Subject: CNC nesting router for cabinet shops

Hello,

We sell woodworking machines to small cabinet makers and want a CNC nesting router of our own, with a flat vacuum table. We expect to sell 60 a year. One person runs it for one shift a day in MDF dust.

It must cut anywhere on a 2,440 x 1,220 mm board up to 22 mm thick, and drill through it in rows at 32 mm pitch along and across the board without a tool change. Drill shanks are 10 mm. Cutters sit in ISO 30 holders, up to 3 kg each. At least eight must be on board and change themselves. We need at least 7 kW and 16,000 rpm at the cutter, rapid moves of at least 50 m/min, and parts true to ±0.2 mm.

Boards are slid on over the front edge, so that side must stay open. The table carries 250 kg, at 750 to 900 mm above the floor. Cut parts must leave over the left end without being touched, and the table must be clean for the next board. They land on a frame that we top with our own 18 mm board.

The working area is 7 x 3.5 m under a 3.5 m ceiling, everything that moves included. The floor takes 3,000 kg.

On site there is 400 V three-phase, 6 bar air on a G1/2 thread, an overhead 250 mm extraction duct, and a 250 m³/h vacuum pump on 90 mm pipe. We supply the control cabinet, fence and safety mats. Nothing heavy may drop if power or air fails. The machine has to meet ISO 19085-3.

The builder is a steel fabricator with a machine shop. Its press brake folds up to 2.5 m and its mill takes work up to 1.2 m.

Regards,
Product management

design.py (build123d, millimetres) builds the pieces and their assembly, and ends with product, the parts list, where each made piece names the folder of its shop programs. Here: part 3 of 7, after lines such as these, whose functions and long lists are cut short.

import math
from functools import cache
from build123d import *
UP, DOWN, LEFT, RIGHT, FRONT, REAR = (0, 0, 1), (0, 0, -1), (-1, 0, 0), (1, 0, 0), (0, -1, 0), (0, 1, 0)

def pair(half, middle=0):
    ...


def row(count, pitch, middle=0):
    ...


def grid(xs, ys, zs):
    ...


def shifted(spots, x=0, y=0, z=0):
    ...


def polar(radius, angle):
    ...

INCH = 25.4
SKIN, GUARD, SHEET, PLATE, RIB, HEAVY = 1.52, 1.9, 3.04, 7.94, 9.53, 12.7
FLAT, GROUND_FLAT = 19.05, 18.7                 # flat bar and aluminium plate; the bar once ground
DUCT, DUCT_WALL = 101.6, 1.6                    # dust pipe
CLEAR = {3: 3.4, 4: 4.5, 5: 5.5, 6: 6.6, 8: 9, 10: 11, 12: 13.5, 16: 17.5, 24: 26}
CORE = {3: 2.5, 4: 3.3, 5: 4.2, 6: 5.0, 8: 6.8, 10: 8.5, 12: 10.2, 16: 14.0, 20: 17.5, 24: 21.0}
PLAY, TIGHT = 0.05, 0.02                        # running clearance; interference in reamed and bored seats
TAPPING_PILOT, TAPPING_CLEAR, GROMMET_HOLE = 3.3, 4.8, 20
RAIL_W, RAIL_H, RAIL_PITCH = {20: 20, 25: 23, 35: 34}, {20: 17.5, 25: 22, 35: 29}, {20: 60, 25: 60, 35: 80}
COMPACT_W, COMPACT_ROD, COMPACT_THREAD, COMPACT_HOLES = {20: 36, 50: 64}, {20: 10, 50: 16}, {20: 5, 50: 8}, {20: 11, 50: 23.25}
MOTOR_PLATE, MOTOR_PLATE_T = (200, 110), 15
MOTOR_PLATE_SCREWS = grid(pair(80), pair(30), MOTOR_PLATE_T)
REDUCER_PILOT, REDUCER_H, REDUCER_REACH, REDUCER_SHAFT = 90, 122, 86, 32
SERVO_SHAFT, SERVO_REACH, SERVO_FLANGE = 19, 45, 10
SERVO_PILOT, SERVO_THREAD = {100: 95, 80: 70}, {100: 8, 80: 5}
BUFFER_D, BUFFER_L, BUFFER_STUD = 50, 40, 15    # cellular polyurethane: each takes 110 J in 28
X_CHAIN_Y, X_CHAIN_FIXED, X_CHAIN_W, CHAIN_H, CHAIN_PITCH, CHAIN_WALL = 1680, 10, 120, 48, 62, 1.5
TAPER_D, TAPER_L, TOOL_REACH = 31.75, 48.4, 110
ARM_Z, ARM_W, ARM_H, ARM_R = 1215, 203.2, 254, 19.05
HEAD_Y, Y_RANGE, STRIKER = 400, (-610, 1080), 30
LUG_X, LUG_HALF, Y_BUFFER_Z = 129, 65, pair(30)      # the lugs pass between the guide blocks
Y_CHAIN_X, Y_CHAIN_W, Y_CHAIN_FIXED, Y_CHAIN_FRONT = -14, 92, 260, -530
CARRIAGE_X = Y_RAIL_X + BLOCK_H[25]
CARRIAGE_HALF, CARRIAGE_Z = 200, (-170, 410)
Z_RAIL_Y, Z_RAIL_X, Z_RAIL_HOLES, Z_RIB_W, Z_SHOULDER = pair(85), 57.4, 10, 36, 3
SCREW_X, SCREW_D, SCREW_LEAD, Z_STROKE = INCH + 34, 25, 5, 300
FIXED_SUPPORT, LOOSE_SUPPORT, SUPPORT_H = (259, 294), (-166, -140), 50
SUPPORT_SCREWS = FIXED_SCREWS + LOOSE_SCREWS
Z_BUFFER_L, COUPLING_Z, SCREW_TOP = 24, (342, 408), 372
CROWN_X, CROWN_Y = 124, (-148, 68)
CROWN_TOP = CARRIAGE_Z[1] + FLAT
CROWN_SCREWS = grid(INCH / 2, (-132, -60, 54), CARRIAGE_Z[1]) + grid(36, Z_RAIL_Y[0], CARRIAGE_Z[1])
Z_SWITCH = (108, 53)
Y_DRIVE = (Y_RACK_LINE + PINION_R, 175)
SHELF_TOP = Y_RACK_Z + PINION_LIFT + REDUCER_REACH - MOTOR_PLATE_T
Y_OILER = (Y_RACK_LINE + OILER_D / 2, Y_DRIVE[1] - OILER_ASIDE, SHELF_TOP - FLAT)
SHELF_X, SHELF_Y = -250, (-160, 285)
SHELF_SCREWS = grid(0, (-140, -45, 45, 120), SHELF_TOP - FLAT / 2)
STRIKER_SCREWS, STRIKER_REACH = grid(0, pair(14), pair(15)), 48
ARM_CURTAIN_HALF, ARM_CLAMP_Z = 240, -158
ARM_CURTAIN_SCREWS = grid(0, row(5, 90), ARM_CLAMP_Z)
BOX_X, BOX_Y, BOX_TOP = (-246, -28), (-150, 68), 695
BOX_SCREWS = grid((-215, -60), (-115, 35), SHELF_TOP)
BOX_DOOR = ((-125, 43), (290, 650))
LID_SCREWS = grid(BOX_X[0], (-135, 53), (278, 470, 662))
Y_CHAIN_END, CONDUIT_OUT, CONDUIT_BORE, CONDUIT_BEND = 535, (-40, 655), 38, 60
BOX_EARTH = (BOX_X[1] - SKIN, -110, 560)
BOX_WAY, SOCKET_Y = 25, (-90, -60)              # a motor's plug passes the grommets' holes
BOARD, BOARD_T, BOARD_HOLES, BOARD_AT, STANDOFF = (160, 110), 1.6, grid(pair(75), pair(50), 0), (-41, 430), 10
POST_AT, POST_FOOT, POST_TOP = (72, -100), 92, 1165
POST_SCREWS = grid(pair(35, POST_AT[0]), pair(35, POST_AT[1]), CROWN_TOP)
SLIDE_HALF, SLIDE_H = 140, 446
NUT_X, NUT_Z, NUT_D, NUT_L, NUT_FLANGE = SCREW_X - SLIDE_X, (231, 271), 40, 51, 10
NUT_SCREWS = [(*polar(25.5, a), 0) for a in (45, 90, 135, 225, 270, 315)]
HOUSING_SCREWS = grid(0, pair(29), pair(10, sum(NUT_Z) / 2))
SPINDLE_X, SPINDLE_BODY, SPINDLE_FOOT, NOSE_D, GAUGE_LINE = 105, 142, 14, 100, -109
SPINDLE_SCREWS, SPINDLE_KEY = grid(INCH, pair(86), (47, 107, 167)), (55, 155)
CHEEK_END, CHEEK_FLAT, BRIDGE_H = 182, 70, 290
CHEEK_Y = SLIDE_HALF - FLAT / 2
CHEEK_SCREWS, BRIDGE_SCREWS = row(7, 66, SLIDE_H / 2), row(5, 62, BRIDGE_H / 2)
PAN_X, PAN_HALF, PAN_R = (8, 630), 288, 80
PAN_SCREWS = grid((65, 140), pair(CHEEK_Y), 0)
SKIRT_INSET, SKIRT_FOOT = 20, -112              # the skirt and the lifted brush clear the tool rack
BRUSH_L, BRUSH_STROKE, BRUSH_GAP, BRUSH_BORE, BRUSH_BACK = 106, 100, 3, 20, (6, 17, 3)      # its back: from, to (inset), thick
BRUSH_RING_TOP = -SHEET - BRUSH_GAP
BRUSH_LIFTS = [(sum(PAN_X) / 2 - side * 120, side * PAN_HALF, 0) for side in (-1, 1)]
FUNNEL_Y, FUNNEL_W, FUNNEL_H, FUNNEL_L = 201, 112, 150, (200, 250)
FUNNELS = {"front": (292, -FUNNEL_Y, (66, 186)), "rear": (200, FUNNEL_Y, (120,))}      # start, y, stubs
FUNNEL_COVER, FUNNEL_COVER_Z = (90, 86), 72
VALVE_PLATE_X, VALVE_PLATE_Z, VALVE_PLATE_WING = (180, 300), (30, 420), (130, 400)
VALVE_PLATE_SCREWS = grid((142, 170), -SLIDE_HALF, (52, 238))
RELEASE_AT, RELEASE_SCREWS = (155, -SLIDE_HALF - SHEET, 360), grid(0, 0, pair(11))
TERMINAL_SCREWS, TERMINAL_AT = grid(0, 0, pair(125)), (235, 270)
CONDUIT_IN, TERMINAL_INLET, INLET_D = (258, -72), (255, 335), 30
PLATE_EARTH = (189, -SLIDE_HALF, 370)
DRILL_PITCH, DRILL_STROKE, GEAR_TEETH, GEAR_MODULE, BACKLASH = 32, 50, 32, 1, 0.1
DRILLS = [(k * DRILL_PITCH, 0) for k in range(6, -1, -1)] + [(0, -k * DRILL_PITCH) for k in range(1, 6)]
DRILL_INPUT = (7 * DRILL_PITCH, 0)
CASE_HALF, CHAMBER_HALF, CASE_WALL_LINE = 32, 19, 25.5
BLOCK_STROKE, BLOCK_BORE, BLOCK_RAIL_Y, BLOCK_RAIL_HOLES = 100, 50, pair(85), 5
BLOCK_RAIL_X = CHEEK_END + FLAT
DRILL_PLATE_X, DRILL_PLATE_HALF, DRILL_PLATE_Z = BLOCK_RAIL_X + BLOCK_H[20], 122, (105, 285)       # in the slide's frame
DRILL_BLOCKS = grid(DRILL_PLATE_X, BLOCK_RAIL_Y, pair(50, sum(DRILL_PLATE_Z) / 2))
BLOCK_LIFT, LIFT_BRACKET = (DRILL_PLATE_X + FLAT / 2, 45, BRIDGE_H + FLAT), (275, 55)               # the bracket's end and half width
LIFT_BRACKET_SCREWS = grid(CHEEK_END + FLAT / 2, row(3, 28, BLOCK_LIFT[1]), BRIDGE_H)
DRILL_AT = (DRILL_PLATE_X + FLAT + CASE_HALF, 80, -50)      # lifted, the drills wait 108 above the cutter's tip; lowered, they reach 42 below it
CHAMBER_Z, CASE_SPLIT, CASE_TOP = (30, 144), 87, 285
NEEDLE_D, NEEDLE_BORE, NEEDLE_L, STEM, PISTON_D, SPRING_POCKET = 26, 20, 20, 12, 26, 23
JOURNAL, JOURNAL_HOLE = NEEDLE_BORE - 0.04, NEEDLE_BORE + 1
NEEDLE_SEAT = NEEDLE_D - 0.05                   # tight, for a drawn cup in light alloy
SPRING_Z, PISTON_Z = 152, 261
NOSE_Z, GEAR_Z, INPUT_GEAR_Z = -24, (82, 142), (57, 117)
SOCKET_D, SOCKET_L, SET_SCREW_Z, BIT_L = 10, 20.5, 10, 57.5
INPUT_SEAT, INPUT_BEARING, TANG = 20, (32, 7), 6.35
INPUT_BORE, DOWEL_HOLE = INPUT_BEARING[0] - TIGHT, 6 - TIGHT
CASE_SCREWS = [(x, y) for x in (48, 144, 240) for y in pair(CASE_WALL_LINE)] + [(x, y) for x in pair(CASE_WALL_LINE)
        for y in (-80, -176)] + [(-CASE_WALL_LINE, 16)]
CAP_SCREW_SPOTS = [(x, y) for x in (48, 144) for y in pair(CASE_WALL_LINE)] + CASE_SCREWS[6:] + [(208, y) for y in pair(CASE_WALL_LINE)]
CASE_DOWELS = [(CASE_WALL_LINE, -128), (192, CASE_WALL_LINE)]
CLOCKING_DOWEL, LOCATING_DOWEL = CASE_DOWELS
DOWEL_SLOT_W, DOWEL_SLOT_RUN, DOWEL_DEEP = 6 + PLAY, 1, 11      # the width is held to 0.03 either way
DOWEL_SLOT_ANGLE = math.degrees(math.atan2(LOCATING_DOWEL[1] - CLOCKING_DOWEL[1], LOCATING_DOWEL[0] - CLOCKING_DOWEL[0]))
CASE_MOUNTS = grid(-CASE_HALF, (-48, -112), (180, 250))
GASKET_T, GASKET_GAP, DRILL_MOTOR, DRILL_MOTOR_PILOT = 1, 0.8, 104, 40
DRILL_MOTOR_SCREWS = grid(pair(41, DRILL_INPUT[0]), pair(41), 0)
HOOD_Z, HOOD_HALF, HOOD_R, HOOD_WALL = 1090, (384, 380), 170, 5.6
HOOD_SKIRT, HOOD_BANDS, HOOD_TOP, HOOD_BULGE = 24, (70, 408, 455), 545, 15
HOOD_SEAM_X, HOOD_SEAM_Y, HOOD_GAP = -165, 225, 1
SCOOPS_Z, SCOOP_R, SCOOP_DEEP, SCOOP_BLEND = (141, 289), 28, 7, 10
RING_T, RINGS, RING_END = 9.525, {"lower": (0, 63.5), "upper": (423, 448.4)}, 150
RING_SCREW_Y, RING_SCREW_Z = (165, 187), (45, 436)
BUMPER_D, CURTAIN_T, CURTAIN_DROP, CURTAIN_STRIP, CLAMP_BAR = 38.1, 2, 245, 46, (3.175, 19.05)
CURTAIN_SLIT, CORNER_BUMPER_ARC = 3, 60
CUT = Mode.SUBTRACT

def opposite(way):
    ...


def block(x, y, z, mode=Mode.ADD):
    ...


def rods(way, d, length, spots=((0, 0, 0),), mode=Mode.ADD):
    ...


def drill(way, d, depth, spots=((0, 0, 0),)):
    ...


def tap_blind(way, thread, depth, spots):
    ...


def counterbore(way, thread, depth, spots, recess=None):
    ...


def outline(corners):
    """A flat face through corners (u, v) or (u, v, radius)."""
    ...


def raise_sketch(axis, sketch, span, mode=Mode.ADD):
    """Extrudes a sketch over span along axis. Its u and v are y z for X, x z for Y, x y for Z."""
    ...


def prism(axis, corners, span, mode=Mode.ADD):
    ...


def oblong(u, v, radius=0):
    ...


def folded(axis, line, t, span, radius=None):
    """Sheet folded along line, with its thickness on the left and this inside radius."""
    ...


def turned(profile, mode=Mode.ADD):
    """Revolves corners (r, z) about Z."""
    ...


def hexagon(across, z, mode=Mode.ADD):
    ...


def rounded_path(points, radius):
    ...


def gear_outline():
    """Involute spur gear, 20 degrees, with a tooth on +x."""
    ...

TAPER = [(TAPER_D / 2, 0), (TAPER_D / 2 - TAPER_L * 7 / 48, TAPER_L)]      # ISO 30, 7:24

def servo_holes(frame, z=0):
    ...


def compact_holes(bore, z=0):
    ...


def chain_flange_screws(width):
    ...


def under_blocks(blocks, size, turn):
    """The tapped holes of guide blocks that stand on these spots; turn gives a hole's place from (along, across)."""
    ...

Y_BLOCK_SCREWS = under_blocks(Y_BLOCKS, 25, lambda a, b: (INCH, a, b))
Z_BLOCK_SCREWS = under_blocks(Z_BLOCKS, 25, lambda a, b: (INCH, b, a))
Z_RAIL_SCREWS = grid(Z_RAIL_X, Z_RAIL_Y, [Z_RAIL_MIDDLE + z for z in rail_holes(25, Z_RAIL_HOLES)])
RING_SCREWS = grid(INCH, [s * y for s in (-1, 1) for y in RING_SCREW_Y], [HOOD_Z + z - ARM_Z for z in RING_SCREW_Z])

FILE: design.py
def make_carriage():
    """Plate with two raised rail seats, each with its shoulder."""
    with BuildPart() as part:
        prism("X", oblong(pair(CARRIAGE_HALF), CARRIAGE_Z, 10), (0, INCH))
        for y in Z_RAIL_Y:
            block((INCH, Z_RAIL_X), pair(Z_RIB_W / 2, y), CARRIAGE_Z)
            block((Z_RAIL_X, Z_RAIL_X + Z_SHOULDER), (y - Z_RIB_W / 2, y - RAIL_W[25] / 2), CARRIAGE_Z)
        counterbore(LEFT, 8, INCH, Y_BLOCK_SCREWS + shifted(SHELF_SCREWS + STRIKER_SCREWS, x=INCH))
        tap_blind(LEFT, 6, 17, Z_RAIL_SCREWS)
        tap_blind(LEFT, 8, 17, SUPPORT_SCREWS)
        tap_blind(LEFT, 6, 16, RING_SCREWS)
        tap_blind(DOWN, 8, 22, CROWN_SCREWS)
        tap_blind(RIGHT, 5, 12, ARM_CURTAIN_SCREWS)
    return part.part


def make_striker():
    with BuildPart() as part:
        prism("X", oblong(pair(STRIKER), pair(Y_BUFFER_Z[1] + BUFFER_D / 2), 3), (-STRIKER_REACH, 0))
        tap_blind(LEFT, 8, 16, STRIKER_SCREWS)
    return part.part


Y_PLATE_SCREWS = [(Y_DRIVE[0] + y, Y_DRIVE[1] + x, SHELF_TOP + z) for x, y, z in MOTOR_PLATE_SCREWS]


def make_shelf():
    """Reaches over the arm, and carries the Y drive and the junction box."""
    with BuildPart() as part:
        prism("Z", [(0, SHELF_Y[0]), (0, SHELF_Y[1]), (-135, SHELF_Y[1], 10), (SHELF_X, BOX_Y[1] + 15, 10), (SHELF_X, SHELF_Y[0], 10)],
              (SHELF_TOP - FLAT, SHELF_TOP))
        drill(DOWN, REDUCER_PILOT + 8, FLAT, [(*Y_DRIVE, SHELF_TOP)])
        drill(DOWN, 10, FLAT, shifted(Y_PLATE_SCREWS, z=-MOTOR_PLATE_T))
        drill(DOWN, 6, FLAT, BOX_SCREWS)
        drill(UP, 12, FLAT, [Y_OILER])
        tap_blind(LEFT, 8, 20, SHELF_SCREWS)
    return part.part


def make_crown():
    """Lies on the carriage, and carries the Z servo and the collector's post."""
    with BuildPart() as part:
        prism("Z", oblong((0, CROWN_X), CROWN_Y, 6), (CARRIAGE_Z[1], CROWN_TOP))
        drill(DOWN, 44, FLAT, [(SCREW_X, 0, CROWN_TOP)])
        drill(DOWN, SERVO_PILOT[80], 4, [(SCREW_X, 0, CROWN_TOP)])
        drill(DOWN, 5, FLAT, shifted(servo_holes(80, CROWN_TOP), x=SCREW_X))
        drill(DOWN, 8, FLAT, POST_SCREWS)
        drill(DOWN, 12, FLAT, [(*Z_SWITCH, CROWN_TOP)])
        counterbore(DOWN, 8, FLAT, shifted(CROWN_SCREWS, z=FLAT))
    return part.part


def make_screw_support(span, screws):
    """Pillow block for a 20 journal; its foot lies on x = 0."""
    centre = SCREW_X - INCH
    with BuildPart() as part:
        prism("Z", [(0, -44), (SUPPORT_H, -44), (SUPPORT_H, -26), (60, -26), (60, 26), (SUPPORT_H, 26), (SUPPORT_H, 44), (0, 44)], span)
        drill(UP, 20 + PLAY, span[1] - span[0], [(centre, 0, span[0])])
        drill(RIGHT, CLEAR[8], SUPPORT_H, shifted(screws, x=-INCH))
    return part.part


LOCKNUT_Z = FIXED_SUPPORT[1] + PLAY


def make_ball_screw():
    with BuildPart() as part:
        turned([(0, LOOSE_SUPPORT[0] + 4), (10, LOOSE_SUPPORT[0] + 4), (10, LOOSE_SUPPORT[1] + 1), (SCREW_D / 2, LOOSE_SUPPORT[1] + 1),
                (SCREW_D / 2, FIXED_SUPPORT[0] - PLAY), (10, FIXED_SUPPORT[0] - PLAY),
                (10, LOCKNUT_Z + 16), (8.5, LOCKNUT_Z + 16), (8.5, SCREW_TOP), (0, SCREW_TOP)])
        block((0, 9.6), pair(2.5), (COUPLING_Z[0] + 2, SCREW_TOP - 3))
    return part.part


def make_locknut():
    with BuildPart() as part:
        prism("Z", [polar(18.5, a) for a in range(45, 360, 90)], (0, 11))
        rods(UP, 32, 11, mode=Mode.INTERSECT)
        drill(UP, 20, 11)
    return part.part


def make_coupling():
    with BuildPart() as part:
        rods(UP, 40, COUPLING_Z[1] - COUPLING_Z[0], [(0, 0, COUPLING_Z[0])])
        drill(DOWN, 17, SCREW_TOP - COUPLING_Z[0], [(0, 0, SCREW_TOP)])
        drill(UP, SERVO_SHAFT, SERVO_REACH, [(0, 0, CROWN_TOP - SERVO_REACH)])
        block((0, 9.8), pair(2.5), (COUPLING_Z[0], SCREW_TOP), CUT)
        block((0, SERVO_SHAFT / 2 + 2.7), pair(3), (CROWN_TOP - SERVO_REACH, COUPLING_Z[1]), CUT)
    return part.part


def make_ball_nut():
    """Flanged nut to DIN 69051; z = 0 under its flange."""
    with BuildPart() as part:
        rods(UP, 62, NUT_FLANGE)
        block(pair(24), pair(32), (0, NUT_FLANGE), Mode.INTERSECT)
        rods(DOWN, NUT_D - 0.03, NUT_L - NUT_FLANGE)
        drill(DOWN, SCREW_D + 2 * PLAY, NUT_L, [(0, 0, NUT_FLANGE)])
        drill(UP, CLEAR[6], NUT_FLANGE, NUT_SCREWS)
    return part.part


BOX_CHAIN_X = Y_CHAIN_X - CARRIAGE_X
BOX_FLANGE_SCREWS = [(BOX_CHAIN_X + a, BOX_Y[0], Y_CHAIN_END + b) for a, b in chain_flange_screws(Y_CHAIN_W)]
BOX_GLANDS = grid(row(6, 32, -131), BOX_Y[1], BOX_TOP - 60)
BOX_LOCK = (-186, BOX_Y[0], 354)
SOCKET_SCREWS = grid(pair(10, BOX_CHAIN_X), SOCKET_Y[0] - 15, BOX_TOP)


def make_box_front():
    """Roof, front and floor of the junction box."""
    with BuildPart() as part:
        folded("X", [(BOX_Y[1] - SKIN - 0.2, BOX_TOP), (BOX_Y[0], BOX_TOP), (BOX_Y[0], SHELF_TOP), (BOX_Y[1] - SKIN - 0.2, SHELF_TOP)], SKIN,
               (BOX_X[0] + SKIN, BOX_X[1] - SKIN - 0.7))
        prism("Y", oblong(pair(Y_CHAIN_W / 2 - 7, BOX_CHAIN_X), pair(CHAIN_H / 2 - 3, Y_CHAIN_END), 4), (BOX_Y[0], BOX_Y[0] + SKIN), CUT)
        drill(REAR, CLEAR[6], SKIN, BOX_FLANGE_SCREWS)
        drill(REAR, GROMMET_HOLE, SKIN, [BOX_LOCK])
        drill(UP, CLEAR[6], SKIN, BOX_SCREWS)
        drill(DOWN, CLEAR[5], SKIN, SOCKET_SCREWS)
    return part.part


def make_chain_socket():
    """Keyed plug and socket where the chains' cables end; it hangs from the box's roof"""
    roof = BOX_TOP - SKIN
    with BuildPart() as part:
        prism("Y", oblong(pair(28, BOX_CHAIN_X), pair(24, Y_CHAIN_END), 5), SOCKET_Y)
        block(pair(16, BOX_CHAIN_X), (SOCKET_Y[0], SOCKET_Y[0] + 3), (Y_CHAIN_END, roof))
        block(pair(16, BOX_CHAIN_X), (SOCKET_Y[0] - 25, SOCKET_Y[0]), (roof - 6, roof))
        drill(DOWN, 5, 6, shifted(SOCKET_SCREWS, z=-SKIN))
    return part.part


BOARD_SCREWS_AT = [(BOX_X[1], BOARD_AT[0] + y, BOARD_AT[1] + x) for x, y, _ in BOARD_HOLES]


def make_box_back():
    """Right side and back of the junction box."""
    with BuildPart() as part:
        folded("Z", [(BOX_X[1], BOX_Y[0]), (BOX_X[1], BOX_Y[1]), (BOX_X[0] + SKIN, BOX_Y[1])], SKIN, (SHELF_TOP, BOX_TOP))
        drill(LEFT, 40.5, SKIN, [(BOX_X[1], *CONDUIT_OUT)])
        drill(LEFT, 4.2, SKIN, BOARD_SCREWS_AT)
        drill(FRONT, BOX_WAY, SKIN, BOX_GLANDS)
        drill(RIGHT, CLEAR[6], SKIN, [BOX_EARTH])
    return part.part


def make_box_side():
    """Left side of the junction box, with the opening."""
    with BuildPart() as part:
        block((BOX_X[0], BOX_X[0] + SKIN), BOX_Y, (SHELF_TOP, BOX_TOP))
        prism("X", oblong(*BOX_DOOR, 8), (BOX_X[0], BOX_X[0] + SKIN), CUT)
        drill(RIGHT, TAPPING_PILOT, SKIN, LID_SCREWS)
    return part.part


def make_box_lid():
    with BuildPart() as part:
        prism("X", oblong((BOX_DOOR[0][0] - 20, BOX_DOOR[0][1] + 20), (BOX_DOOR[1][0] - 22, BOX_DOOR[1][1] + 22), 6), (BOX_X[0] - SKIN, BOX_X[0]))
        drill(LEFT, TAPPING_CLEAR, SKIN, LID_SCREWS)
    return part.part


def make_grommet(bore, t=SKIN, hole=GROMMET_HOLE):
    """For a hole in a wall t thick; z = 0 on the wall's outer face. Without a bore it is a blanking plug."""
    r = hole / 2
    with BuildPart() as part:
        turned([(bore / 2, 3), (r + 3, 3), (r + 3, 0), (r, 0), (r, -t), (r + 0.6, -t), (r, -t - 2.5), (bore / 2, -t - 2.5)])
    return part.part


def make_conduit_gland():
    """M40 fitting with a spigot for the conduit; z = 0 on the sheet's outer face."""
    with BuildPart() as part:
        turned([(16, -12), (20, -12), (20, 0), (29, 0), (29, 22), (CONDUIT_BORE / 2, 22), (CONDUIT_BORE / 2, 50), (16, 50)])
    return part.part


def make_gland_nut():
    with BuildPart() as part:
        hexagon(48, (0, 6))
        drill(UP, 40, 6)
    return part.part


def make_board():
    with BuildPart() as part:
        block(pair(BOARD[0] / 2), pair(BOARD[1] / 2), (0, BOARD_T))
        drill(UP, 3.2, BOARD_T, BOARD_HOLES)
    return part.part


def make_post_foot():
    with BuildPart() as part:
        prism("Z", oblong(pair(POST_FOOT / 2), pair(POST_FOOT / 2), 8), (0, RIB))
        drill(UP, CLEAR[8], RIB, shifted(POST_SCREWS, -POST_AT[0], -POST_AT[1], -CROWN_TOP))
        drill(UP, 20, RIB)
    return part.part


# ================================================================ slide and spindle

def make_slide():
    with BuildPart() as part:
        prism("X", oblong(pair(SLIDE_HALF), (0, SLIDE_H), 0), (0, INCH))
        counterbore(LEFT, 8, INCH, Z_BLOCK_SCREWS + shifted(HOUSING_SCREWS, x=INCH))
        counterbore(RIGHT, 8, INCH, grid(0, pair(CHEEK_Y), CHEEK_SCREWS))
        drill(LEFT, 8, INCH, SPINDLE_SCREWS)
        prism("X", oblong(pair(4), SPINDLE_KEY, 3.9), (INCH - 3, INCH), CUT)
    return part.part


def make_nut_housing():
    with BuildPart() as part:
        prism("Z", [(0, -39), (0, 39), (NUT_X - 27, 39, 8), (NUT_X - 27, -39, 8)], NUT_Z)
        drill(UP, NUT_D, NUT_Z[1] - NUT_Z[0], [(NUT_X, 0, NUT_Z[0])])
        tap_blind(DOWN, 6, 14, shifted(NUT_SCREWS, NUT_X, 0, NUT_Z[1]))
        tap_blind(LEFT, 8, 15, HOUSING_SCREWS)
    return part.part


SPINDLE_AXIS_SCREWS = shifted(SPINDLE_SCREWS, x=-SPINDLE_X)
SPINDLE_PLUGS = grid(SPINDLE_BODY / 2 + 15, -42, (342, 378))       # power, sensors
SPINDLE_PORTS = grid(row(3, 24), -30, 430)                          # tool release, seal air, fan and thermistor


def make_spindle():
    """Electrospindle: nose, finned body on its foot, terminal box, fan cover over the release cylinder."""
    half, foot = SPINDLE_BODY / 2, INCH - SPINDLE_X
    with BuildPart() as part:
        prism("Z", oblong(pair(half), pair(half), 10), (0, 420))
        block((foot, foot + SPINDLE_FOOT), pair(100), (0, 190))
        prism("X", oblong(pair(3.98), (SPINDLE_KEY[0] + 0.5, SPINDLE_KEY[1] - 0.5), 3.9), (foot - 2.5, foot))
        for side in (-half, half):
            for x in row(4, 26):
                block(pair(2, x), pair(3, side), (8, 245), CUT)
        block((half, half + 30), pair(42), (320, 400))
        rods(FRONT, 24, 16, SPINDLE_PLUGS)
        turned([(0, 0), (NOSE_D / 2, 0), (NOSE_D / 2, -88), (40, -95), (0, -95)])
        turned([(0, 420), (62, 420), (58, 430), (0, 430)])
        rods(UP, 10, 12, SPINDLE_PORTS)
        drill(UP, 46 + 2 * PLAY, 380, [(0, 0, -95)])
        drill(UP, 72, 170, [(0, 0, 40)])
        drill(RIGHT, CLEAR[8], SPINDLE_FOOT, SPINDLE_AXIS_SCREWS)
    return part.part


def make_spindle_shaft():
    """Rotor with the ISO 30 socket."""
    with BuildPart() as part:
        turned([(0, 280), (23, 280), (23, 210 - PLAY), (35, 210 - PLAY), (35, 40 + PLAY), (23, 40 + PLAY), (23, GAUGE_LINE),
                *((r, GAUGE_LINE + z) for r, z in TAPER), (6.6, GAUGE_LINE + TAPER_L), (6.6, GAUGE_LINE + 74), (0, GAUGE_LINE + 74)])
    return part.part


def make_cheek():
    """One of the two ribs that stiffen the slide past its blocks, and hold the bridge and the dust pan."""
    with BuildPart() as part:
        prism("Y", [(INCH, 0), (CHEEK_END, 0), (CHEEK_END, BRIDGE_H), (CHEEK_FLAT, SLIDE_H, 20), (INCH, SLIDE_H)], pair(FLAT / 2))
        tap_blind(RIGHT, 8, 20, grid(INCH, 0, CHEEK_SCREWS))
        tap_blind(LEFT, 8, 20, grid(CHEEK_END, 0, BRIDGE_SCREWS))
        tap_blind(UP, 6, 14, [(x, 0, z) for x, y, z in PAN_SCREWS if y > 0])
        drill(REAR, 6, FLAT, shifted(VALVE_PLATE_SCREWS, y=SLIDE_HALF - FLAT / 2))
    return part.part


BLOCK_RAIL_SCREWS = grid(BLOCK_RAIL_X, BLOCK_RAIL_Y, row(BLOCK_RAIL_HOLES, RAIL_PITCH[20], BRIDGE_H / 2))
DRILL_BLOCK_SCREWS = under_blocks(DRILL_BLOCKS, 20, lambda a, b: (FLAT, b, a))
BLOCK_LIFT_SCREWS = shifted(compact_holes(BLOCK_BORE), *BLOCK_LIFT[:2], BRIDGE_H)
BLOCK_ROD_REACH, BLOCK_ROD_STUD = BLOCK_LIFT[2] - DRILL_PLATE_Z[1], 16


def make_bridge():
    """Closes the cheeks to a box round the spindle, and carries the drilling block's rails."""
    with BuildPart() as part:
        prism("X", oblong(pair(SLIDE_HALF), (0, BRIDGE_H), 3), (CHEEK_END, BLOCK_RAIL_X))
        drill(RIGHT, CLEAR[8], FLAT, grid(CHEEK_END, pair(CHEEK_Y), BRIDGE_SCREWS))
        drill(LEFT, 5, FLAT, BLOCK_RAIL_SCREWS)
        tap_blind(DOWN, 8, 22, LIFT_BRACKET_SCREWS)
    return part.part


def make_drill_plate():
    """Runs on the bridge's rails, and carries the drilling block."""
    with BuildPart() as part:
        prism("X", oblong(pair(DRILL_PLATE_HALF), DRILL_PLATE_Z, 5), (DRILL_PLATE_X, DRILL_PLATE_X + FLAT))
        counterbore(LEFT, 6, FLAT, DRILL_BLOCK_SCREWS, 7)
        drill(LEFT, CLEAR[10], FLAT, shifted(CASE_MOUNTS, *DRILL_AT))
        tap_blind(DOWN, 10, BLOCK_ROD_STUD + 3, [(*BLOCK_LIFT[:2], DRILL_PLATE_Z[1])])
    return part.part


def make_lift_bracket():
    """Lies on the bridge, and carries the cylinder that lowers the drilling block."""
    with BuildPart() as part:
        prism("Z", oblong((CHEEK_END, LIFT_BRACKET[0]), pair(LIFT_BRACKET[1], BLOCK_LIFT[1]), 5), (BRIDGE_H, BLOCK_LIFT[2]))
        drill(DOWN, COMPACT_ROD[BLOCK_BORE] + 2, FLAT, [BLOCK_LIFT])
        drill(UP, CLEAR[8], FLAT, LIFT_BRACKET_SCREWS)
        counterbore(UP, 8, FLAT, BLOCK_LIFT_SCREWS)
    return part.part


def case_outline(grow=0, radius=8):
    half, end_x, end_y = CASE_HALF + grow, DRILL_INPUT[0] + CASE_HALF + grow, DRILLS[-1][1] - CASE_HALF - grow
    return [(-half, half, radius), (-half, end_y, radius), (half, end_y, radius), (half, -half, 10), (end_x, -half, radius), (end_x, half, radius)]


def funnel_stubs(which):
    x, y, stubs = FUNNELS[which]
    return [(x + dx, y, FUNNEL_H) for dx in stubs]


def pan_outline(inset):
    return oblong((PAN_X[0] + inset, PAN_X[1] - inset), pair(PAN_HALF - inset), PAN_R - inset)


BRUSH_TOP, BRUSH_SCREW_INSET = BRUSH_RING_TOP - SHEET, sum(BRUSH_BACK[:2]) / 2
BRUSH_SCREWS = grid(row(4, 150, sum(PAN_X) / 2), pair(PAN_HALF - BRUSH_SCREW_INSET), BRUSH_TOP)
BRUSH_SCREWS += grid((PAN_X[0] + BRUSH_SCREW_INSET, PAN_X[1] - BRUSH_SCREW_INSET), pair(100), BRUSH_TOP)

BRUSH_LIFT_SCREWS = [s for x, y, _ in BRUSH_LIFTS for s in shifted(compact_holes(BRUSH_BORE), x, y, -SHEET)]


def pan_ears(span):
    for x, y, _ in BRUSH_LIFTS:
        prism("Z", oblong(pair(24, x), pair(22, y), 6), span)


def make_dust_pan():
    """Roof of the dust shoe: the spindle's nose and the drill case pass through it, and its ears carry the brush's cylinders."""
    with BuildPart() as part:
        prism("Z", pan_outline(0), (-SHEET, 0))
        pan_ears((-SHEET, 0))
        drill(DOWN, NOSE_D + 4, SHEET, [(SPINDLE_X, 0, 0)])
        prism("Z", [(u + DRILL_AT[0], v + DRILL_AT[1], r) for u, v, r in case_outline(2)], (-SHEET, 0), CUT)
        for (x, y, _), _ in (BREATHER, GREASE_NIPPLE):
            prism("Z", oblong(pair(14, x + DRILL_AT[0]), pair(14, y + DRILL_AT[1]), 4), (-SHEET, 0), CUT)
        for x, y, _ in FUNNELS.values():
            prism("Z", oblong((x + 8, x + FUNNEL_L[0] - 8), pair(FUNNEL_W / 2 - 8, y), 10), (-SHEET, 0), CUT)
        drill(DOWN, CLEAR[6], SHEET, PAN_SCREWS)
        drill(DOWN, COMPACT_ROD[BRUSH_BORE] + 2, SHEET, BRUSH_LIFTS)
        drill(UP, CLEAR[5], SHEET, BRUSH_LIFT_SCREWS)
    return part.part


def make_skirt():
    """Half of the wall under the pan, about the pan's middle; the brush slides over it."""
    x, y = (PAN_X[1] - PAN_X[0]) / 2 - SKIRT_INSET, PAN_HALF - SKIRT_INSET
    with BuildPart() as part:
        folded("Z", [(-x, -0.2), (-x, -y), (x, -y), (x, -0.2)], SKIN, (SKIRT_FOOT, -SHEET), PAN_R - SKIRT_INSET - SKIN)
    return part.part


def make_brush_ring():
    span = (BRUSH_TOP, BRUSH_RING_TOP)
    with BuildPart() as part:
        prism("Z", pan_outline(0), span)
        pan_ears(span)
        prism("Z", pan_outline(SKIRT_INSET - 1), span, CUT)
        drill(UP, CLEAR[6], SHEET, shifted(BRUSH_LIFTS, z=BRUSH_TOP))
        drill(UP, 3, SHEET, BRUSH_SCREWS)
    return part.part


def make_brush():
    """Strip brush bent round the ring. Lowered, it rides on the sheet; its bristles are drawn as one skirt"""
    outer, inner, thick = BRUSH_BACK
    with BuildPart() as part:
        for inset, drop in (((outer, inner), thick), ((inner, inner + 1), BRUSH_L)):
            with BuildSketch(mode=Mode.PRIVATE) as band:
                add(outline(pan_outline(inset[0])))
                add(outline(pan_outline(inset[1])), mode=CUT)
            raise_sketch("Z", band.sketch, (BRUSH_TOP - drop, BRUSH_TOP))
        drill(DOWN, CLEAR[3], thick, BRUSH_SCREWS)
    return part.part


FUNNEL_LINE = [(FUNNEL_L[0], 0.3), (FUNNEL_L[1], FUNNEL_H), (0, FUNNEL_H), (0, 0)]


def make_funnel(which):
    with BuildPart() as part:
        folded("Y", FUNNEL_LINE, SKIN, pair(FUNNEL_W / 2))
        drill(DOWN, DUCT - 2 * DUCT_WALL, SKIN, grid(FUNNELS[which][2], 0, FUNNEL_H))
    return part.part


FUNNEL_COVER_X = FUNNEL_COVER[0] / 2
FUNNEL_COVER_SCREWS = grid(pair(FUNNEL_COVER[0] / 2 - 9, FUNNEL_COVER_X), 0, pair(FUNNEL_COVER[1] / 2 - 9, FUNNEL_COVER_Z))


def make_funnel_side(with_opening=False):
    """The foremost one has an opening through which offcuts are pulled out."""
    with BuildPart() as part:
        prism("Y", [(FUNNEL_L[0], 0), (FUNNEL_L[1], FUNNEL_H, 3), (0, FUNNEL_H, 3), (0, 0)], (0, SKIN))
        if with_opening:
            prism("Y", oblong(pair(FUNNEL_COVER[0] / 2 - 14, FUNNEL_COVER_X), pair(FUNNEL_COVER[1] / 2 - 14, FUNNEL_COVER_Z), 10), (0, SKIN), CUT)
            drill(REAR, TAPPING_PILOT, SKIN, FUNNEL_COVER_SCREWS)
    return part.part


def make_funnel_cover():
    with BuildPart() as part:
        prism("Y", oblong((0, FUNNEL_COVER[0]), pair(FUNNEL_COVER[1] / 2, FUNNEL_COVER_Z), 4), (-SKIN, 0))
        drill(FRONT, TAPPING_CLEAR, SKIN, FUNNEL_COVER_SCREWS)
    return part.part


TERMINAL_HOLES = shifted(TERMINAL_SCREWS, TERMINAL_AT[0], -SLIDE_HALF - SHEET, TERMINAL_AT[1]) + shifted(RELEASE_SCREWS, *RELEASE_AT)


def make_valve_plate():
    """Stands on the front cheek; it carries the valve terminal and the release valve, and its roof takes the conduit."""
    with BuildPart() as part:
        folded("X", [(CONDUIT_IN[1] + 42, VALVE_PLATE_Z[1]), (-SLIDE_HALF - SHEET, VALVE_PLATE_Z[1]), (-SLIDE_HALF - SHEET, VALVE_PLATE_Z[0])], SHEET,
               VALVE_PLATE_X)
        block((VALVE_PLATE_WING[0], VALVE_PLATE_X[0]), (-SLIDE_HALF - SHEET, -SLIDE_HALF), (VALVE_PLATE_Z[0], VALVE_PLATE_WING[1]))
        drill(FRONT, CLEAR[6], SHEET, VALVE_PLATE_SCREWS)
        drill(REAR, CLEAR[5], SHEET, TERMINAL_HOLES)
        drill(FRONT, CLEAR[6], SHEET, [PLATE_EARTH])
        drill(FRONT, INLET_D, SHEET, [(TERMINAL_INLET[0], -SLIDE_HALF, TERMINAL_INLET[1])])
        drill(DOWN, 40.5, SHEET, [(*CONDUIT_IN, VALVE_PLATE_Z[1])])
    return part.part


VALVE_ROWS = row(16, 14)


def make_valve_terminal():
    """Fifteen solenoid valves and a regulator on one manifold: twelve drills, block, brush, the head's gates; the spindle's seal air.
    Its back lies on y = 0; air and lead plug in there, through a window in the plate."""
    with BuildPart() as part:
        block(pair(36), (-20, 0), pair(133))
        for z in VALVE_ROWS:
            block((-44, 30), (-42, -20), pair(6, z))
        rods(RIGHT, 8, 8, grid(36, -10, VALVE_ROWS))
        drill(FRONT, CLEAR[5], 20, TERMINAL_SCREWS)
    return part.part


def make_release_valve():
    """Shut unless the cabinet's standstill monitor feeds its coil; its back lies on y = 0"""
    with BuildPart() as part:
        block(pair(14), (-20, 0), pair(22))
        block(pair(11), (-24, -2), (22, 52))
        drill(FRONT, CLEAR[5], 20, RELEASE_SCREWS)
    return part.part


# ================================================================ drilling block

def at_height(spots, z):
    return [(x, y, z) for x, y in spots]


def gear_chamber(span):
    h, end_x, end_y = CHAMBER_HALF, DRILL_INPUT[0], DRILLS[-1][1]
    prism("Z", [(-h, h, h), (-h, end_y), (h, end_y), (h, -h), (end_x, -h), (end_x, h)], span, CUT)
    drill(UP, 2 * h, span[1] - span[0], at_height([DRILLS[-1], DRILL_INPUT], span[0]))


def make_lower_case():
    with BuildPart() as part:
        prism("Z", case_outline(), (0, CASE_SPLIT))
        gear_chamber((CHAMBER_Z[0], CASE_SPLIT))
        drill(UP, JOURNAL_HOLE, CHAMBER_Z[0], at_height([*DRILLS, DRILL_INPUT], 0))
        drill(UP, NEEDLE_SEAT, NEEDLE_L, at_height([*DRILLS, DRILL_INPUT], 0))
        drill(UP, CLEAR[6], CASE_SPLIT, at_height(CASE_SCREWS, 0))
        drill(DOWN, DOWEL_HOLE, 10, at_height(CASE_DOWELS, CASE_SPLIT))
    return part.part


BREATHER = ((3.5 * DRILL_PITCH, CASE_HALF, CHAMBER_Z[1] - 6), REAR)      # vents the greased gear chamber, and with it the rooms under the pistons
GREASE_NIPPLE = ((DRILL_INPUT[0] + CASE_HALF, 0, CHAMBER_Z[1] - 6), RIGHT)


def make_upper_case():
    """Twelve air cylinders over the gears, each with a spring pocket under it."""
    with BuildPart() as part:
        prism("Z", case_outline(), (CASE_SPLIT, CASE_TOP))
        gear_chamber((CASE_SPLIT, CHAMBER_Z[1]))
        tops = at_height(DRILLS, CASE_TOP)
        drill(DOWN, STEM + 1, CASE_TOP - CHAMBER_Z[1], tops)
        drill(DOWN, SPRING_POCKET, CASE_TOP - SPRING_Z, tops)
        drill(DOWN, PISTON_D, CASE_TOP - PISTON_Z + DRILL_STROKE, tops)
        drill(DOWN, SPRING_POCKET + 2, CASE_TOP - CHAMBER_Z[1], [(*DRILL_INPUT, CASE_TOP)])
        drill(DOWN, INPUT_BORE, INPUT_BEARING[1], [(*DRILL_INPUT, CASE_TOP)])
        tap_blind(UP, 6, 16, at_height(CASE_SCREWS, CASE_SPLIT))
        tap_blind(DOWN, 6, 14, at_height(CAP_SCREW_SPOTS, CASE_TOP))
        drill(UP, 6, DOWEL_DEEP, [(*LOCATING_DOWEL, CASE_SPLIT)])
        with BuildSketch(Plane.XY.offset(CASE_SPLIT)) as slot:
            with Locations(CLOCKING_DOWEL):
                SlotCenterToCenter(DOWEL_SLOT_RUN, DOWEL_SLOT_W, rotation=DOWEL_SLOT_ANGLE)
        extrude(slot.sketch, DOWEL_DEEP, mode=CUT)
        tap_blind(RIGHT, 10, 13, CASE_MOUNTS)
        drill(DOWN, DOWEL_HOLE, 10, at_height(CASE_DOWELS, CASE_TOP))
        for spot, way in (BREATHER, GREASE_NIPPLE):
            drill(opposite(way), CORE[5], CASE_HALF - CHAMBER_HALF + 1, [spot])
            drill(opposite(way), 5, 7, [spot])
    return part.part


def make_gasket():
    """The cap squeezes it by a fifth."""
    with BuildPart() as part:
        prism("Z", case_outline(), (0, GASKET_T))
        drill(UP, CLEAR[6], GASKET_T, at_height(CAP_SCREW_SPOTS + CASE_DOWELS + DRILLS, 0))
        drill(UP, 27, GASKET_T, [(*DRILL_INPUT, 0)])
    return part.part


SIDE_PORT = (DRILLS[0][0], -DRILL_MOTOR / 2, FLAT / 2)      # the first drill lies under the motor
AIR_PORTS = [(SIDE_PORT, FRONT), *((spot, UP) for spot in at_height(DRILLS[1:], FLAT))]


def make_case_cap():
    """Shuts the cylinders and leads their air in, holds the input bearing down and carries the motor; two dowels centre it on the case."""
    half, pad = CASE_HALF, pair(DRILL_MOTOR / 2, DRILL_INPUT[0])
    with BuildPart() as part:
        prism("Z", [*case_outline()[:4], (pad[0], -half, 8), (pad[0], -DRILL_MOTOR / 2, 8), (pad[1], -DRILL_MOTOR / 2, 8),
                    (pad[1], DRILL_MOTOR / 2, 8), (pad[0], DRILL_MOTOR / 2, 8), (pad[0], half, 8)], (0, FLAT))
        drill(UP, 27, FLAT, [(*DRILL_INPUT, 0)])
        drill(DOWN, DRILL_MOTOR_PILOT, 4, [(*DRILL_INPUT, FLAT)])
        counterbore(DOWN, 6, FLAT, at_height(CAP_SCREW_SPOTS, FLAT))
        drill(UP, 6, FLAT, DRILL_MOTOR_SCREWS + at_height(CASE_DOWELS, 0))
        drill(UP, 5, FLAT, at_height(DRILLS[1:], 0))
        drill(UP, CORE[5], SIDE_PORT[2] + 3, at_height(DRILLS[:1], 0))
        drill(REAR, CORE[5], DRILL_MOTOR / 2, [SIDE_PORT])
        drill(REAR, 5, 7, [SIDE_PORT])
    return part.part


GEAR_TIP, GEAR_CORE, GEAR_FILLET = GEAR_MODULE * (GEAR_TEETH / 2 + 1), 14, 0.8
BEARING_W, PISTON_SEAT, PISTON_BORE = 5, 9.99, 18.99    # a 6800 bearing is pressed into its piston, and slips on the stem
SPINDLE_TOP = PISTON_Z + BEARING_W - 0.2


def make_drill_spindle():
    """Socket 10 H7, journal, a gear long enough to stay in mesh over the stroke, and the stem that is screwed fast in the piston's bearing."""
    with BuildPart() as part:
        turned([(0, NOSE_Z), (JOURNAL / 2 - 0.5, NOSE_Z), (JOURNAL / 2, NOSE_Z + 0.5), (JOURNAL / 2, GEAR_Z[0], GEAR_FILLET),
                *((GEAR_CORE, z) for z in GEAR_Z), (STEM / 2, GEAR_Z[1], GEAR_FILLET),
                (STEM / 2, PISTON_Z), (PISTON_SEAT / 2, PISTON_Z), (PISTON_SEAT / 2, SPINDLE_TOP - 0.4), (4.6, SPINDLE_TOP), (0, SPINDLE_TOP)])
        raise_sketch("Z", gear_outline(), GEAR_Z)
        drill(UP, SOCKET_D, SOCKET_L, [(0, 0, NOSE_Z)])
        drill(LEFT, 5, JOURNAL / 2, [(JOURNAL / 2, 0, NOSE_Z + SET_SCREW_Z)])
        tap_blind(DOWN, 6, 11, [(0, 0, SPINDLE_TOP)])
    return part.part


INPUT_TOP, INPUT_COLLAR, INPUT_R, TANG_L = CASE_TOP + 12, CHAMBER_Z[0] + 0.2, 11.5, 10


def make_input_shaft():
    shoulder = CASE_TOP - INPUT_BEARING[1]
    with BuildPart() as part:
        turned([(0, 1), (JOURNAL / 2 - 0.5, 1), (JOURNAL / 2, 1.5), (JOURNAL / 2, INPUT_COLLAR), (INPUT_R, INPUT_COLLAR),
                (INPUT_R, INPUT_GEAR_Z[0], GEAR_FILLET),
                *((GEAR_CORE, z) for z in INPUT_GEAR_Z), (INPUT_R, INPUT_GEAR_Z[1], GEAR_FILLET), (INPUT_R, shoulder),
                (INPUT_SEAT / 2 + 0.005, shoulder),
                (INPUT_SEAT / 2 + 0.005, INPUT_TOP - 0.5), (INPUT_SEAT / 2 - 0.5, INPUT_TOP), (0, INPUT_TOP)])
        raise_sketch("Z", gear_outline(), INPUT_GEAR_Z)
        block(pair(INPUT_SEAT), pair(TANG / 2), (INPUT_TOP - TANG_L + TANG / 2, INPUT_TOP), CUT)
        drill(RIGHT, TANG, 2 * INPUT_SEAT, [(-INPUT_SEAT, 0, INPUT_TOP - TANG_L + TANG / 2)])
    return part.part


PISTON_R, PISTON_H, SEAL_GROOVE = PISTON_D / 2 - 0.04, 13, (7.2, 9.8, 11.3)     # groove: from, to, root radius
PISTON_BOSS, PISTON_BOSS_R, PISTON_RECESS = CASE_TOP - PISTON_Z, 10, 10.5
PISTON_PLUG, PISTON_PLUG_PITCH, PISTON_PLUG_L = 14, 1.5, 8


def make_piston():
    """z = 0 under it, where the ball bearing goes in. The stem's screw is reached through its plug's thread, which also takes a puller."""
    low, high, root = SEAL_GROOVE
    with BuildPart() as part:
        turned([(PISTON_PLUG / 2, PISTON_RECESS), (7.5, PISTON_RECESS), (7.5, BEARING_W), (PISTON_BORE / 2, BEARING_W), (PISTON_BORE / 2, 0.3),
                (PISTON_BORE / 2 + 0.3, 0), (PISTON_R - 0.3, 0), (PISTON_R, 0.3), (PISTON_R, low), (root, low), (root, high), (PISTON_R, high),
                (PISTON_R, PISTON_H), (PISTON_BOSS_R, PISTON_H), (PISTON_BOSS_R, PISTON_BOSS), (PISTON_PLUG / 2, PISTON_BOSS)])
    return part.part


def make_piston_plug():
    """DIN 906 socket plug, set in thread sealant; z = 0 on its top."""
    with BuildPart() as part:
        rods(DOWN, PISTON_PLUG, PISTON_PLUG_L)
        hexagon(7, (-5, 0), CUT)
    return part.part


def make_drill_bit():
    """Dowel drill 8 on a 10 shank; z = 0 at the shank's end. Both hands are drawn alike, without flutes"""
    with BuildPart() as part:
        turned([(0, 0), (4.98, 0), (4.98, -27), (4, -29), (4, 3 - BIT_L), (1, 3 - BIT_L), (0, -BIT_L)])
        block((4, 6), pair(5), (-17, -4), CUT)
    return part.part


DRILL_MOTOR_Z, DRILL_MOTOR_L = CASE_TOP + GASKET_GAP + FLAT, 190


def make_drill_motor():
    half = DRILL_MOTOR / 2
    with BuildPart() as part:
        prism("Z", oblong(pair(half), pair(half), 8), (0, 10))
        rods(UP, 98, DRILL_MOTOR_L)
        rods(DOWN, DRILL_MOTOR_PILOT - 0.02, 3)
        block(pair(25), (-72, -40), (110, 170))
        drill(UP, 19 + 2 * PLAY, DRILL_MOTOR_L - 10, [(0, 0, -3)])
        drill(UP, 50, 130, [(0, 0, 25)])
        drill(UP, CLEAR[6], 10, shifted(DRILL_MOTOR_SCREWS, x=-DRILL_INPUT[0]))
    return part.part


def make_drill_rotor():
    foot = INPUT_TOP - DRILL_MOTOR_Z + 0.3
    with BuildPart() as part:
        rods(UP, 19, DRILL_MOTOR_L - 15 - foot, [(0, 0, foot)])
        rods(UP, 49, 130 - 2 * PLAY, [(0, 0, 25 + PLAY)])
        block(pair(8.5), pair(TANG / 2 - PLAY), (foot - TANG_L + TANG / 2, foot))
    return part.part


def make_air_fitting():
    with BuildPart() as part:
        turned([(1.2, -5), (2.5, -5), (2.5, 0), (5, 0), (5, 14), (2, 14), (2, 3), (1.2, 3)])
    return part.part


def make_grease_nipple():
    with BuildPart() as part:
        turned([(1, -5), (2.5, -5), (2.5, 0), (3.5, 0), (3.5, 3), (2.3, 4), (2.3, 5.5), (3.25, 7.5), (2, 10), (1, 10)])
    return part.part


def make_breather():
    with BuildPart() as part:
        turned([(1.2, -5), (2.5, -5), (2.5, 0), (3.5, 0), (3, 9), (0, 9), (0, 6), (1.2, 6)])
    return part.part


# ================================================================ hood

def hood_profile(inset):
    """The hood's upright section as a chain of edges in (outward, z), inset from its outer skin."""
    low, high, top = HOOD_BANDS
    middle, curl = (low + high) / 2, HOOD_TOP - top + 4
    with BuildLine(mode=Mode.PRIVATE) as line:
        Line((-inset, HOOD_SKIRT - 30), (-inset, low))
        ThreePointArc((-inset, low), (HOOD_BULGE - inset, middle), (-inset, high))
        Line((-inset, high), (-inset, top))
        ThreePointArc((-inset, top), (polar(curl - inset, 45)[0] - curl, top + polar(curl - inset, 45)[1]), (-curl, top + curl - inset))
    return line.edges(), curl


def make_hood_form(inset):
    """The whole hood as a solid, inset from its outer skin: rounded plan, barrelled sides, curled top, two scoops across the front."""
    edges, curl = hood_profile(inset)
    (half_x, half_y), foot, top = HOOD_HALF, HOOD_SKIRT - 30, HOOD_BANDS[2] + curl - inset
    with BuildSketch() as section:
        with BuildLine():
            add(edges)
            Polyline((-curl, top), (-HOOD_R, top), (-HOOD_R, foot), (-inset, foot))
        make_face()
    blade = Pos(HOOD_R, 0, 0) * Plane.XZ.location * section.sketch
    core_x, core_y = half_x - HOOD_R, half_y - HOOD_R
    with BuildPart() as part:
        block(pair(core_x), pair(core_y), (foot, top))
        for k, (x, y) in enumerate(((core_x, core_y), (-core_x, core_y), (-core_x, -core_y), (core_x, -core_y))):
            start = Pos(x, y, 0) * Rot(Z=90 * k) * blade
            revolve(start, Axis((x, y, 0), UP), 90)
            extrude(start, 2 * (core_x if k % 2 else core_y), dir=(*polar(1, 90 * k - 90), 0))
        for z in SCOOPS_Z:
            skin = HOOD_BULGE * (1 - ((2 * z - HOOD_BANDS[0] - HOOD_BANDS[1]) / (HOOD_BANDS[1] - HOOD_BANDS[0])) ** 2)
            drill(RIGHT, 2 * (SCOOP_R + inset), 2 * half_x, [(-half_x, SCOOP_DEEP - half_y - skin - SCOOP_R, z)])
        scoops = [face for face in part.faces().filter_by(GeomType.CYLINDER) if abs(face.radius - SCOOP_R - inset) < 0.01]
        fillet([edge for face in scoops for edge in face.edges()], SCOOP_BLEND - inset)
    return part.part


hood_form = cache(make_hood_form)
FAR = 450
HOOD_PANELS = {"corner": ((-FAR, HOOD_SEAM_X - HOOD_GAP), (-FAR, -HOOD_SEAM_Y - HOOD_GAP)),
               "window": ((HOOD_SEAM_X, FAR), (-FAR, -HOOD_SEAM_Y - HOOD_GAP)),
               "side": ((HOOD_HALF[0] - HOOD_R, FAR), pair(HOOD_SEAM_Y)), "back": (pair(FAR), (HOOD_SEAM_Y + HOOD_GAP, FAR))}


def on_hood(corner, angle, z, inset=0, run=0):
    """A spot on the hood's upright bands and the way into it: angle round a corner, then run along the tangent."""
    out = Vector(*polar(1, angle), 0)
    centre = Vector(corner[0] * (HOOD_HALF[0] - HOOD_R), corner[1] * (HOOD_HALF[1] - HOOD_R), z)
    return centre + out * (HOOD_R - inset) + Vector(UP).cross(out) * run, -out


FRONT_LEFT, FRONT_RIGHT, REAR_RIGHT, REAR_LEFT = (-1, -1), (1, -1), (1, 1), (-1, 1)
PANEL_FIXINGS = {"corner": [(FRONT_LEFT, 222, 0), (FRONT_LEFT, 270, 20)],
                 "window": [(FRONT_RIGHT, 270, -300), (FRONT_RIGHT, 270, -10), (FRONT_RIGHT, 335, 0)],
                 "side": [(FRONT_RIGHT, 0, 40), (REAR_RIGHT, 0, -40)], "back": [(REAR_RIGHT, 30, 0), (REAR_RIGHT, 90, 214), (REAR_LEFT, 150, 0)]}
CLAMP_FIXINGS = [(FRONT_LEFT, 210, 0), (FRONT_LEFT, 270, 60), (FRONT_RIGHT, 270, -60), (FRONT_RIGHT, 320, 0), (FRONT_RIGHT, 0, 90),
                 (REAR_RIGHT, 0, -90), (REAR_RIGHT, 40, 0), (REAR_RIGHT, 90, 60), (REAR_LEFT, 90, -60), (REAR_LEFT, 150, 0)]
BUMPER_FIXINGS, CORNER_FIXINGS = PANEL_FIXINGS["window"] + PANEL_FIXINGS["side"], PANEL_FIXINGS["corner"]
CLAMP_Z = CLAMP_BAR[1] / 2 + 2


def fixings(spots, heights, inset=0):
    return [on_hood(corner, angle, z, inset, run) for z in heights for corner, angle, run in spots]


def drill_each(spots, d, depth):
    for spot, way in spots:
        drill(way, d, depth + 1, [spot - way * 0.5])


def make_hood_panel(which):
    """One formed panel, trimmed from the hood's skin."""
    with BuildPart() as part:
        add(hood_form(0))
        block(*HOOD_PANELS[which], (HOOD_SKIRT, HOOD_TOP - 11), Mode.INTERSECT)
        add(hood_form(HOOD_WALL), mode=CUT)
        drill_each(fixings(PANEL_FIXINGS[which], RING_SCREW_Z), 7, HOOD_WALL)
    return part.part


def ring_line(inset, end=RING_END):
    x, y = HOOD_HALF[0] - inset, HOOD_HALF[1] - inset
    return [(-x, -end), (-x, -y), (x, -y), (x, y), (-x, y), (-x, end)]


def make_hood_ring(which):
    """Flat bar bent round the head; both ends lie on the carriage."""
    z = RING_SCREW_Z[which == "upper"]
    with BuildPart() as part:
        folded("Z", ring_line(HOOD_WALL), RING_T, RINGS[which], HOOD_R - HOOD_WALL - RING_T)
        drill(RIGHT, CLEAR[6], RING_T, grid(HOOD_WALL - HOOD_HALF[0], [s * y for s in (-1, 1) for y in RING_SCREW_Y], z))
        drill_each(fixings(sum(PANEL_FIXINGS.values(), []), [z], HOOD_WALL), 6, RING_T)
        if which == "lower":
            drill_each(fixings(CLAMP_FIXINGS, [CLAMP_Z], HOOD_WALL), 5, RING_T)
    return part.part


STRUT_Z = (RINGS["lower"][1] - 8, RINGS["upper"][1] - 10)
STRUTS = [(FRONT_LEFT, 270, 62), (FRONT_RIGHT, 0, 210), (REAR_RIGHT, 90, 40), (REAR_LEFT, 90, -40)]
CURTAIN_INSET, CURTAIN_END = HOOD_WALL - CURTAIN_T, HOOD_HALF[1] - HOOD_R + 0.01
CURTAIN_TOP = CLAMP_BAR[1] + 3


def curtain_line(inset):
    """Half of the way round the hood, from the carriage's edge to the middle of the right side."""
    x, y = HOOD_HALF[0] - inset, HOOD_HALF[1] - inset
    return [(-x, -CURTAIN_END + 6), (-x, -y), (x, -y), (x, -1)]


def make_curtain(layer=0):
    """The front half of a curtain: soft PVC, slit into strips below its hem; the outer layer covers the inner one's slits."""
    inset = CURTAIN_INSET - layer * CURTAIN_T
    line = curtain_line(inset)
    path = rounded_path([(*p, 0) for p in line], HOOD_R - inset)
    count = round(path.length / CURTAIN_STRIP)
    slits = [(k - layer / 2) / count for k in range(1, count + layer)]
    with BuildPart() as part:
        folded("Z", line, CURTAIN_T, (-CURTAIN_DROP, CURTAIN_TOP), HOOD_R - inset - CURTAIN_T)
        with Locations(*(Plane(path.position_at(slit), path.tangent_at(slit), DOWN) for slit in slits)):
            Box(CURTAIN_SLIT, 10, CURTAIN_DROP + 5, align=(Align.CENTER, Align.CENTER, Align.MIN), mode=CUT)
        drill_each(fixings(CLAMP_FIXINGS[:5], [CLAMP_Z], inset), CLEAR[5], CURTAIN_T)
    return part.part


def make_arm_curtain():
    """Hangs on the carriage's back, and shuts the guard under the arm; the second one is turned round to cover the first one's slits"""
    top, foot = ARM_CLAMP_Z + CLAMP_BAR[1] / 2 + 1, HOOD_Z - CURTAIN_DROP - ARM_Z
    with BuildPart() as part:
        block(pair(CURTAIN_T / 2), pair(ARM_CURTAIN_HALF), (foot, top))
        for y in row(9, CURTAIN_STRIP, CURTAIN_STRIP / 4):
            block(pair(CURTAIN_T), pair(CURTAIN_SLIT / 2, y), (foot, top - CURTAIN_TOP), CUT)
        drill(RIGHT, CLEAR[5], CURTAIN_T, shifted(ARM_CURTAIN_SCREWS, -CURTAIN_T / 2))
    return part.part


def make_arm_clamp_bar():
    with BuildPart() as part:
        block((-CLAMP_BAR[0], 0), pair(ARM_CURTAIN_HALF), pair(CLAMP_BAR[1] / 2, ARM_CLAMP_Z))
        drill(LEFT, CLEAR[5], CLAMP_BAR[0], ARM_CURTAIN_SCREWS)
    return part.part


CLAMP_INSET = CURTAIN_INSET - CURTAIN_T - CLAMP_BAR[0]


def make_clamp_bar():
    with BuildPart() as part:
        folded("Z", curtain_line(CLAMP_INSET), CLAMP_BAR[0], pair(CLAMP_BAR[1] / 2, CLAMP_Z), HOOD_R - CLAMP_INSET - CLAMP_BAR[0])
        drill_each(fixings(CLAMP_FIXINGS[:5], [CLAMP_Z], CLAMP_INSET), CLEAR[5], CLAMP_BAR[0])
    return part.part


BUMPER_PATH = [(HOOD_SEAM_X, -HOOD_HALF[1] - BUMPER_D / 2, RING_SCREW_Z[0]),
               (HOOD_HALF[0] + BUMPER_D / 2, -HOOD_HALF[1] - BUMPER_D / 2, RING_SCREW_Z[0]),
               (HOOD_HALF[0] + BUMPER_D / 2, HOOD_HALF[1] - HOOD_R, RING_SCREW_Z[0])]
BUMPER_R, CORNER_BUMPER_TAIL = HOOD_R + BUMPER_D / 2, 20
CORNER_BUMPER_PATH = [tuple(on_hood(FRONT_LEFT, angle, RING_SCREW_Z[0], -BUMPER_D / 2, run)[0]) for angle, run in (
    (270 - CORNER_BUMPER_ARC, -CORNER_BUMPER_TAIL), (270, -BUMPER_R * math.tan(math.radians(CORNER_BUMPER_ARC / 2))),
    (270, HOOD_HALF[0] - HOOD_R + HOOD_SEAM_X - 9))]
BUMPER_WALL, BUMPER_SLEEVE = 1.6, (12.7, 6.7, BUMPER_D)       # welded sleeves take the screws' pull
SLEEVE_HOLE = BUMPER_SLEEVE[0] + 0.1


def make_bumper(points=BUMPER_PATH, spots=BUMPER_FIXINGS):
    """Tube round the foot of the windows, or of the corner panel."""
    path = rounded_path(points, BUMPER_R)
    with BuildPart() as part:
        for d, mode in ((BUMPER_D, Mode.ADD), (BUMPER_D - 2 * BUMPER_WALL, CUT)):
            sweep(Face(Wire.make_circle(d / 2, Plane(points[0], z_dir=path.tangent_at(0)))), path, mode=mode)
        drill_each(fixings(spots, RING_SCREW_Z[:1], -BUMPER_D), SLEEVE_HOLE, BUMPER_D)
    return part.part
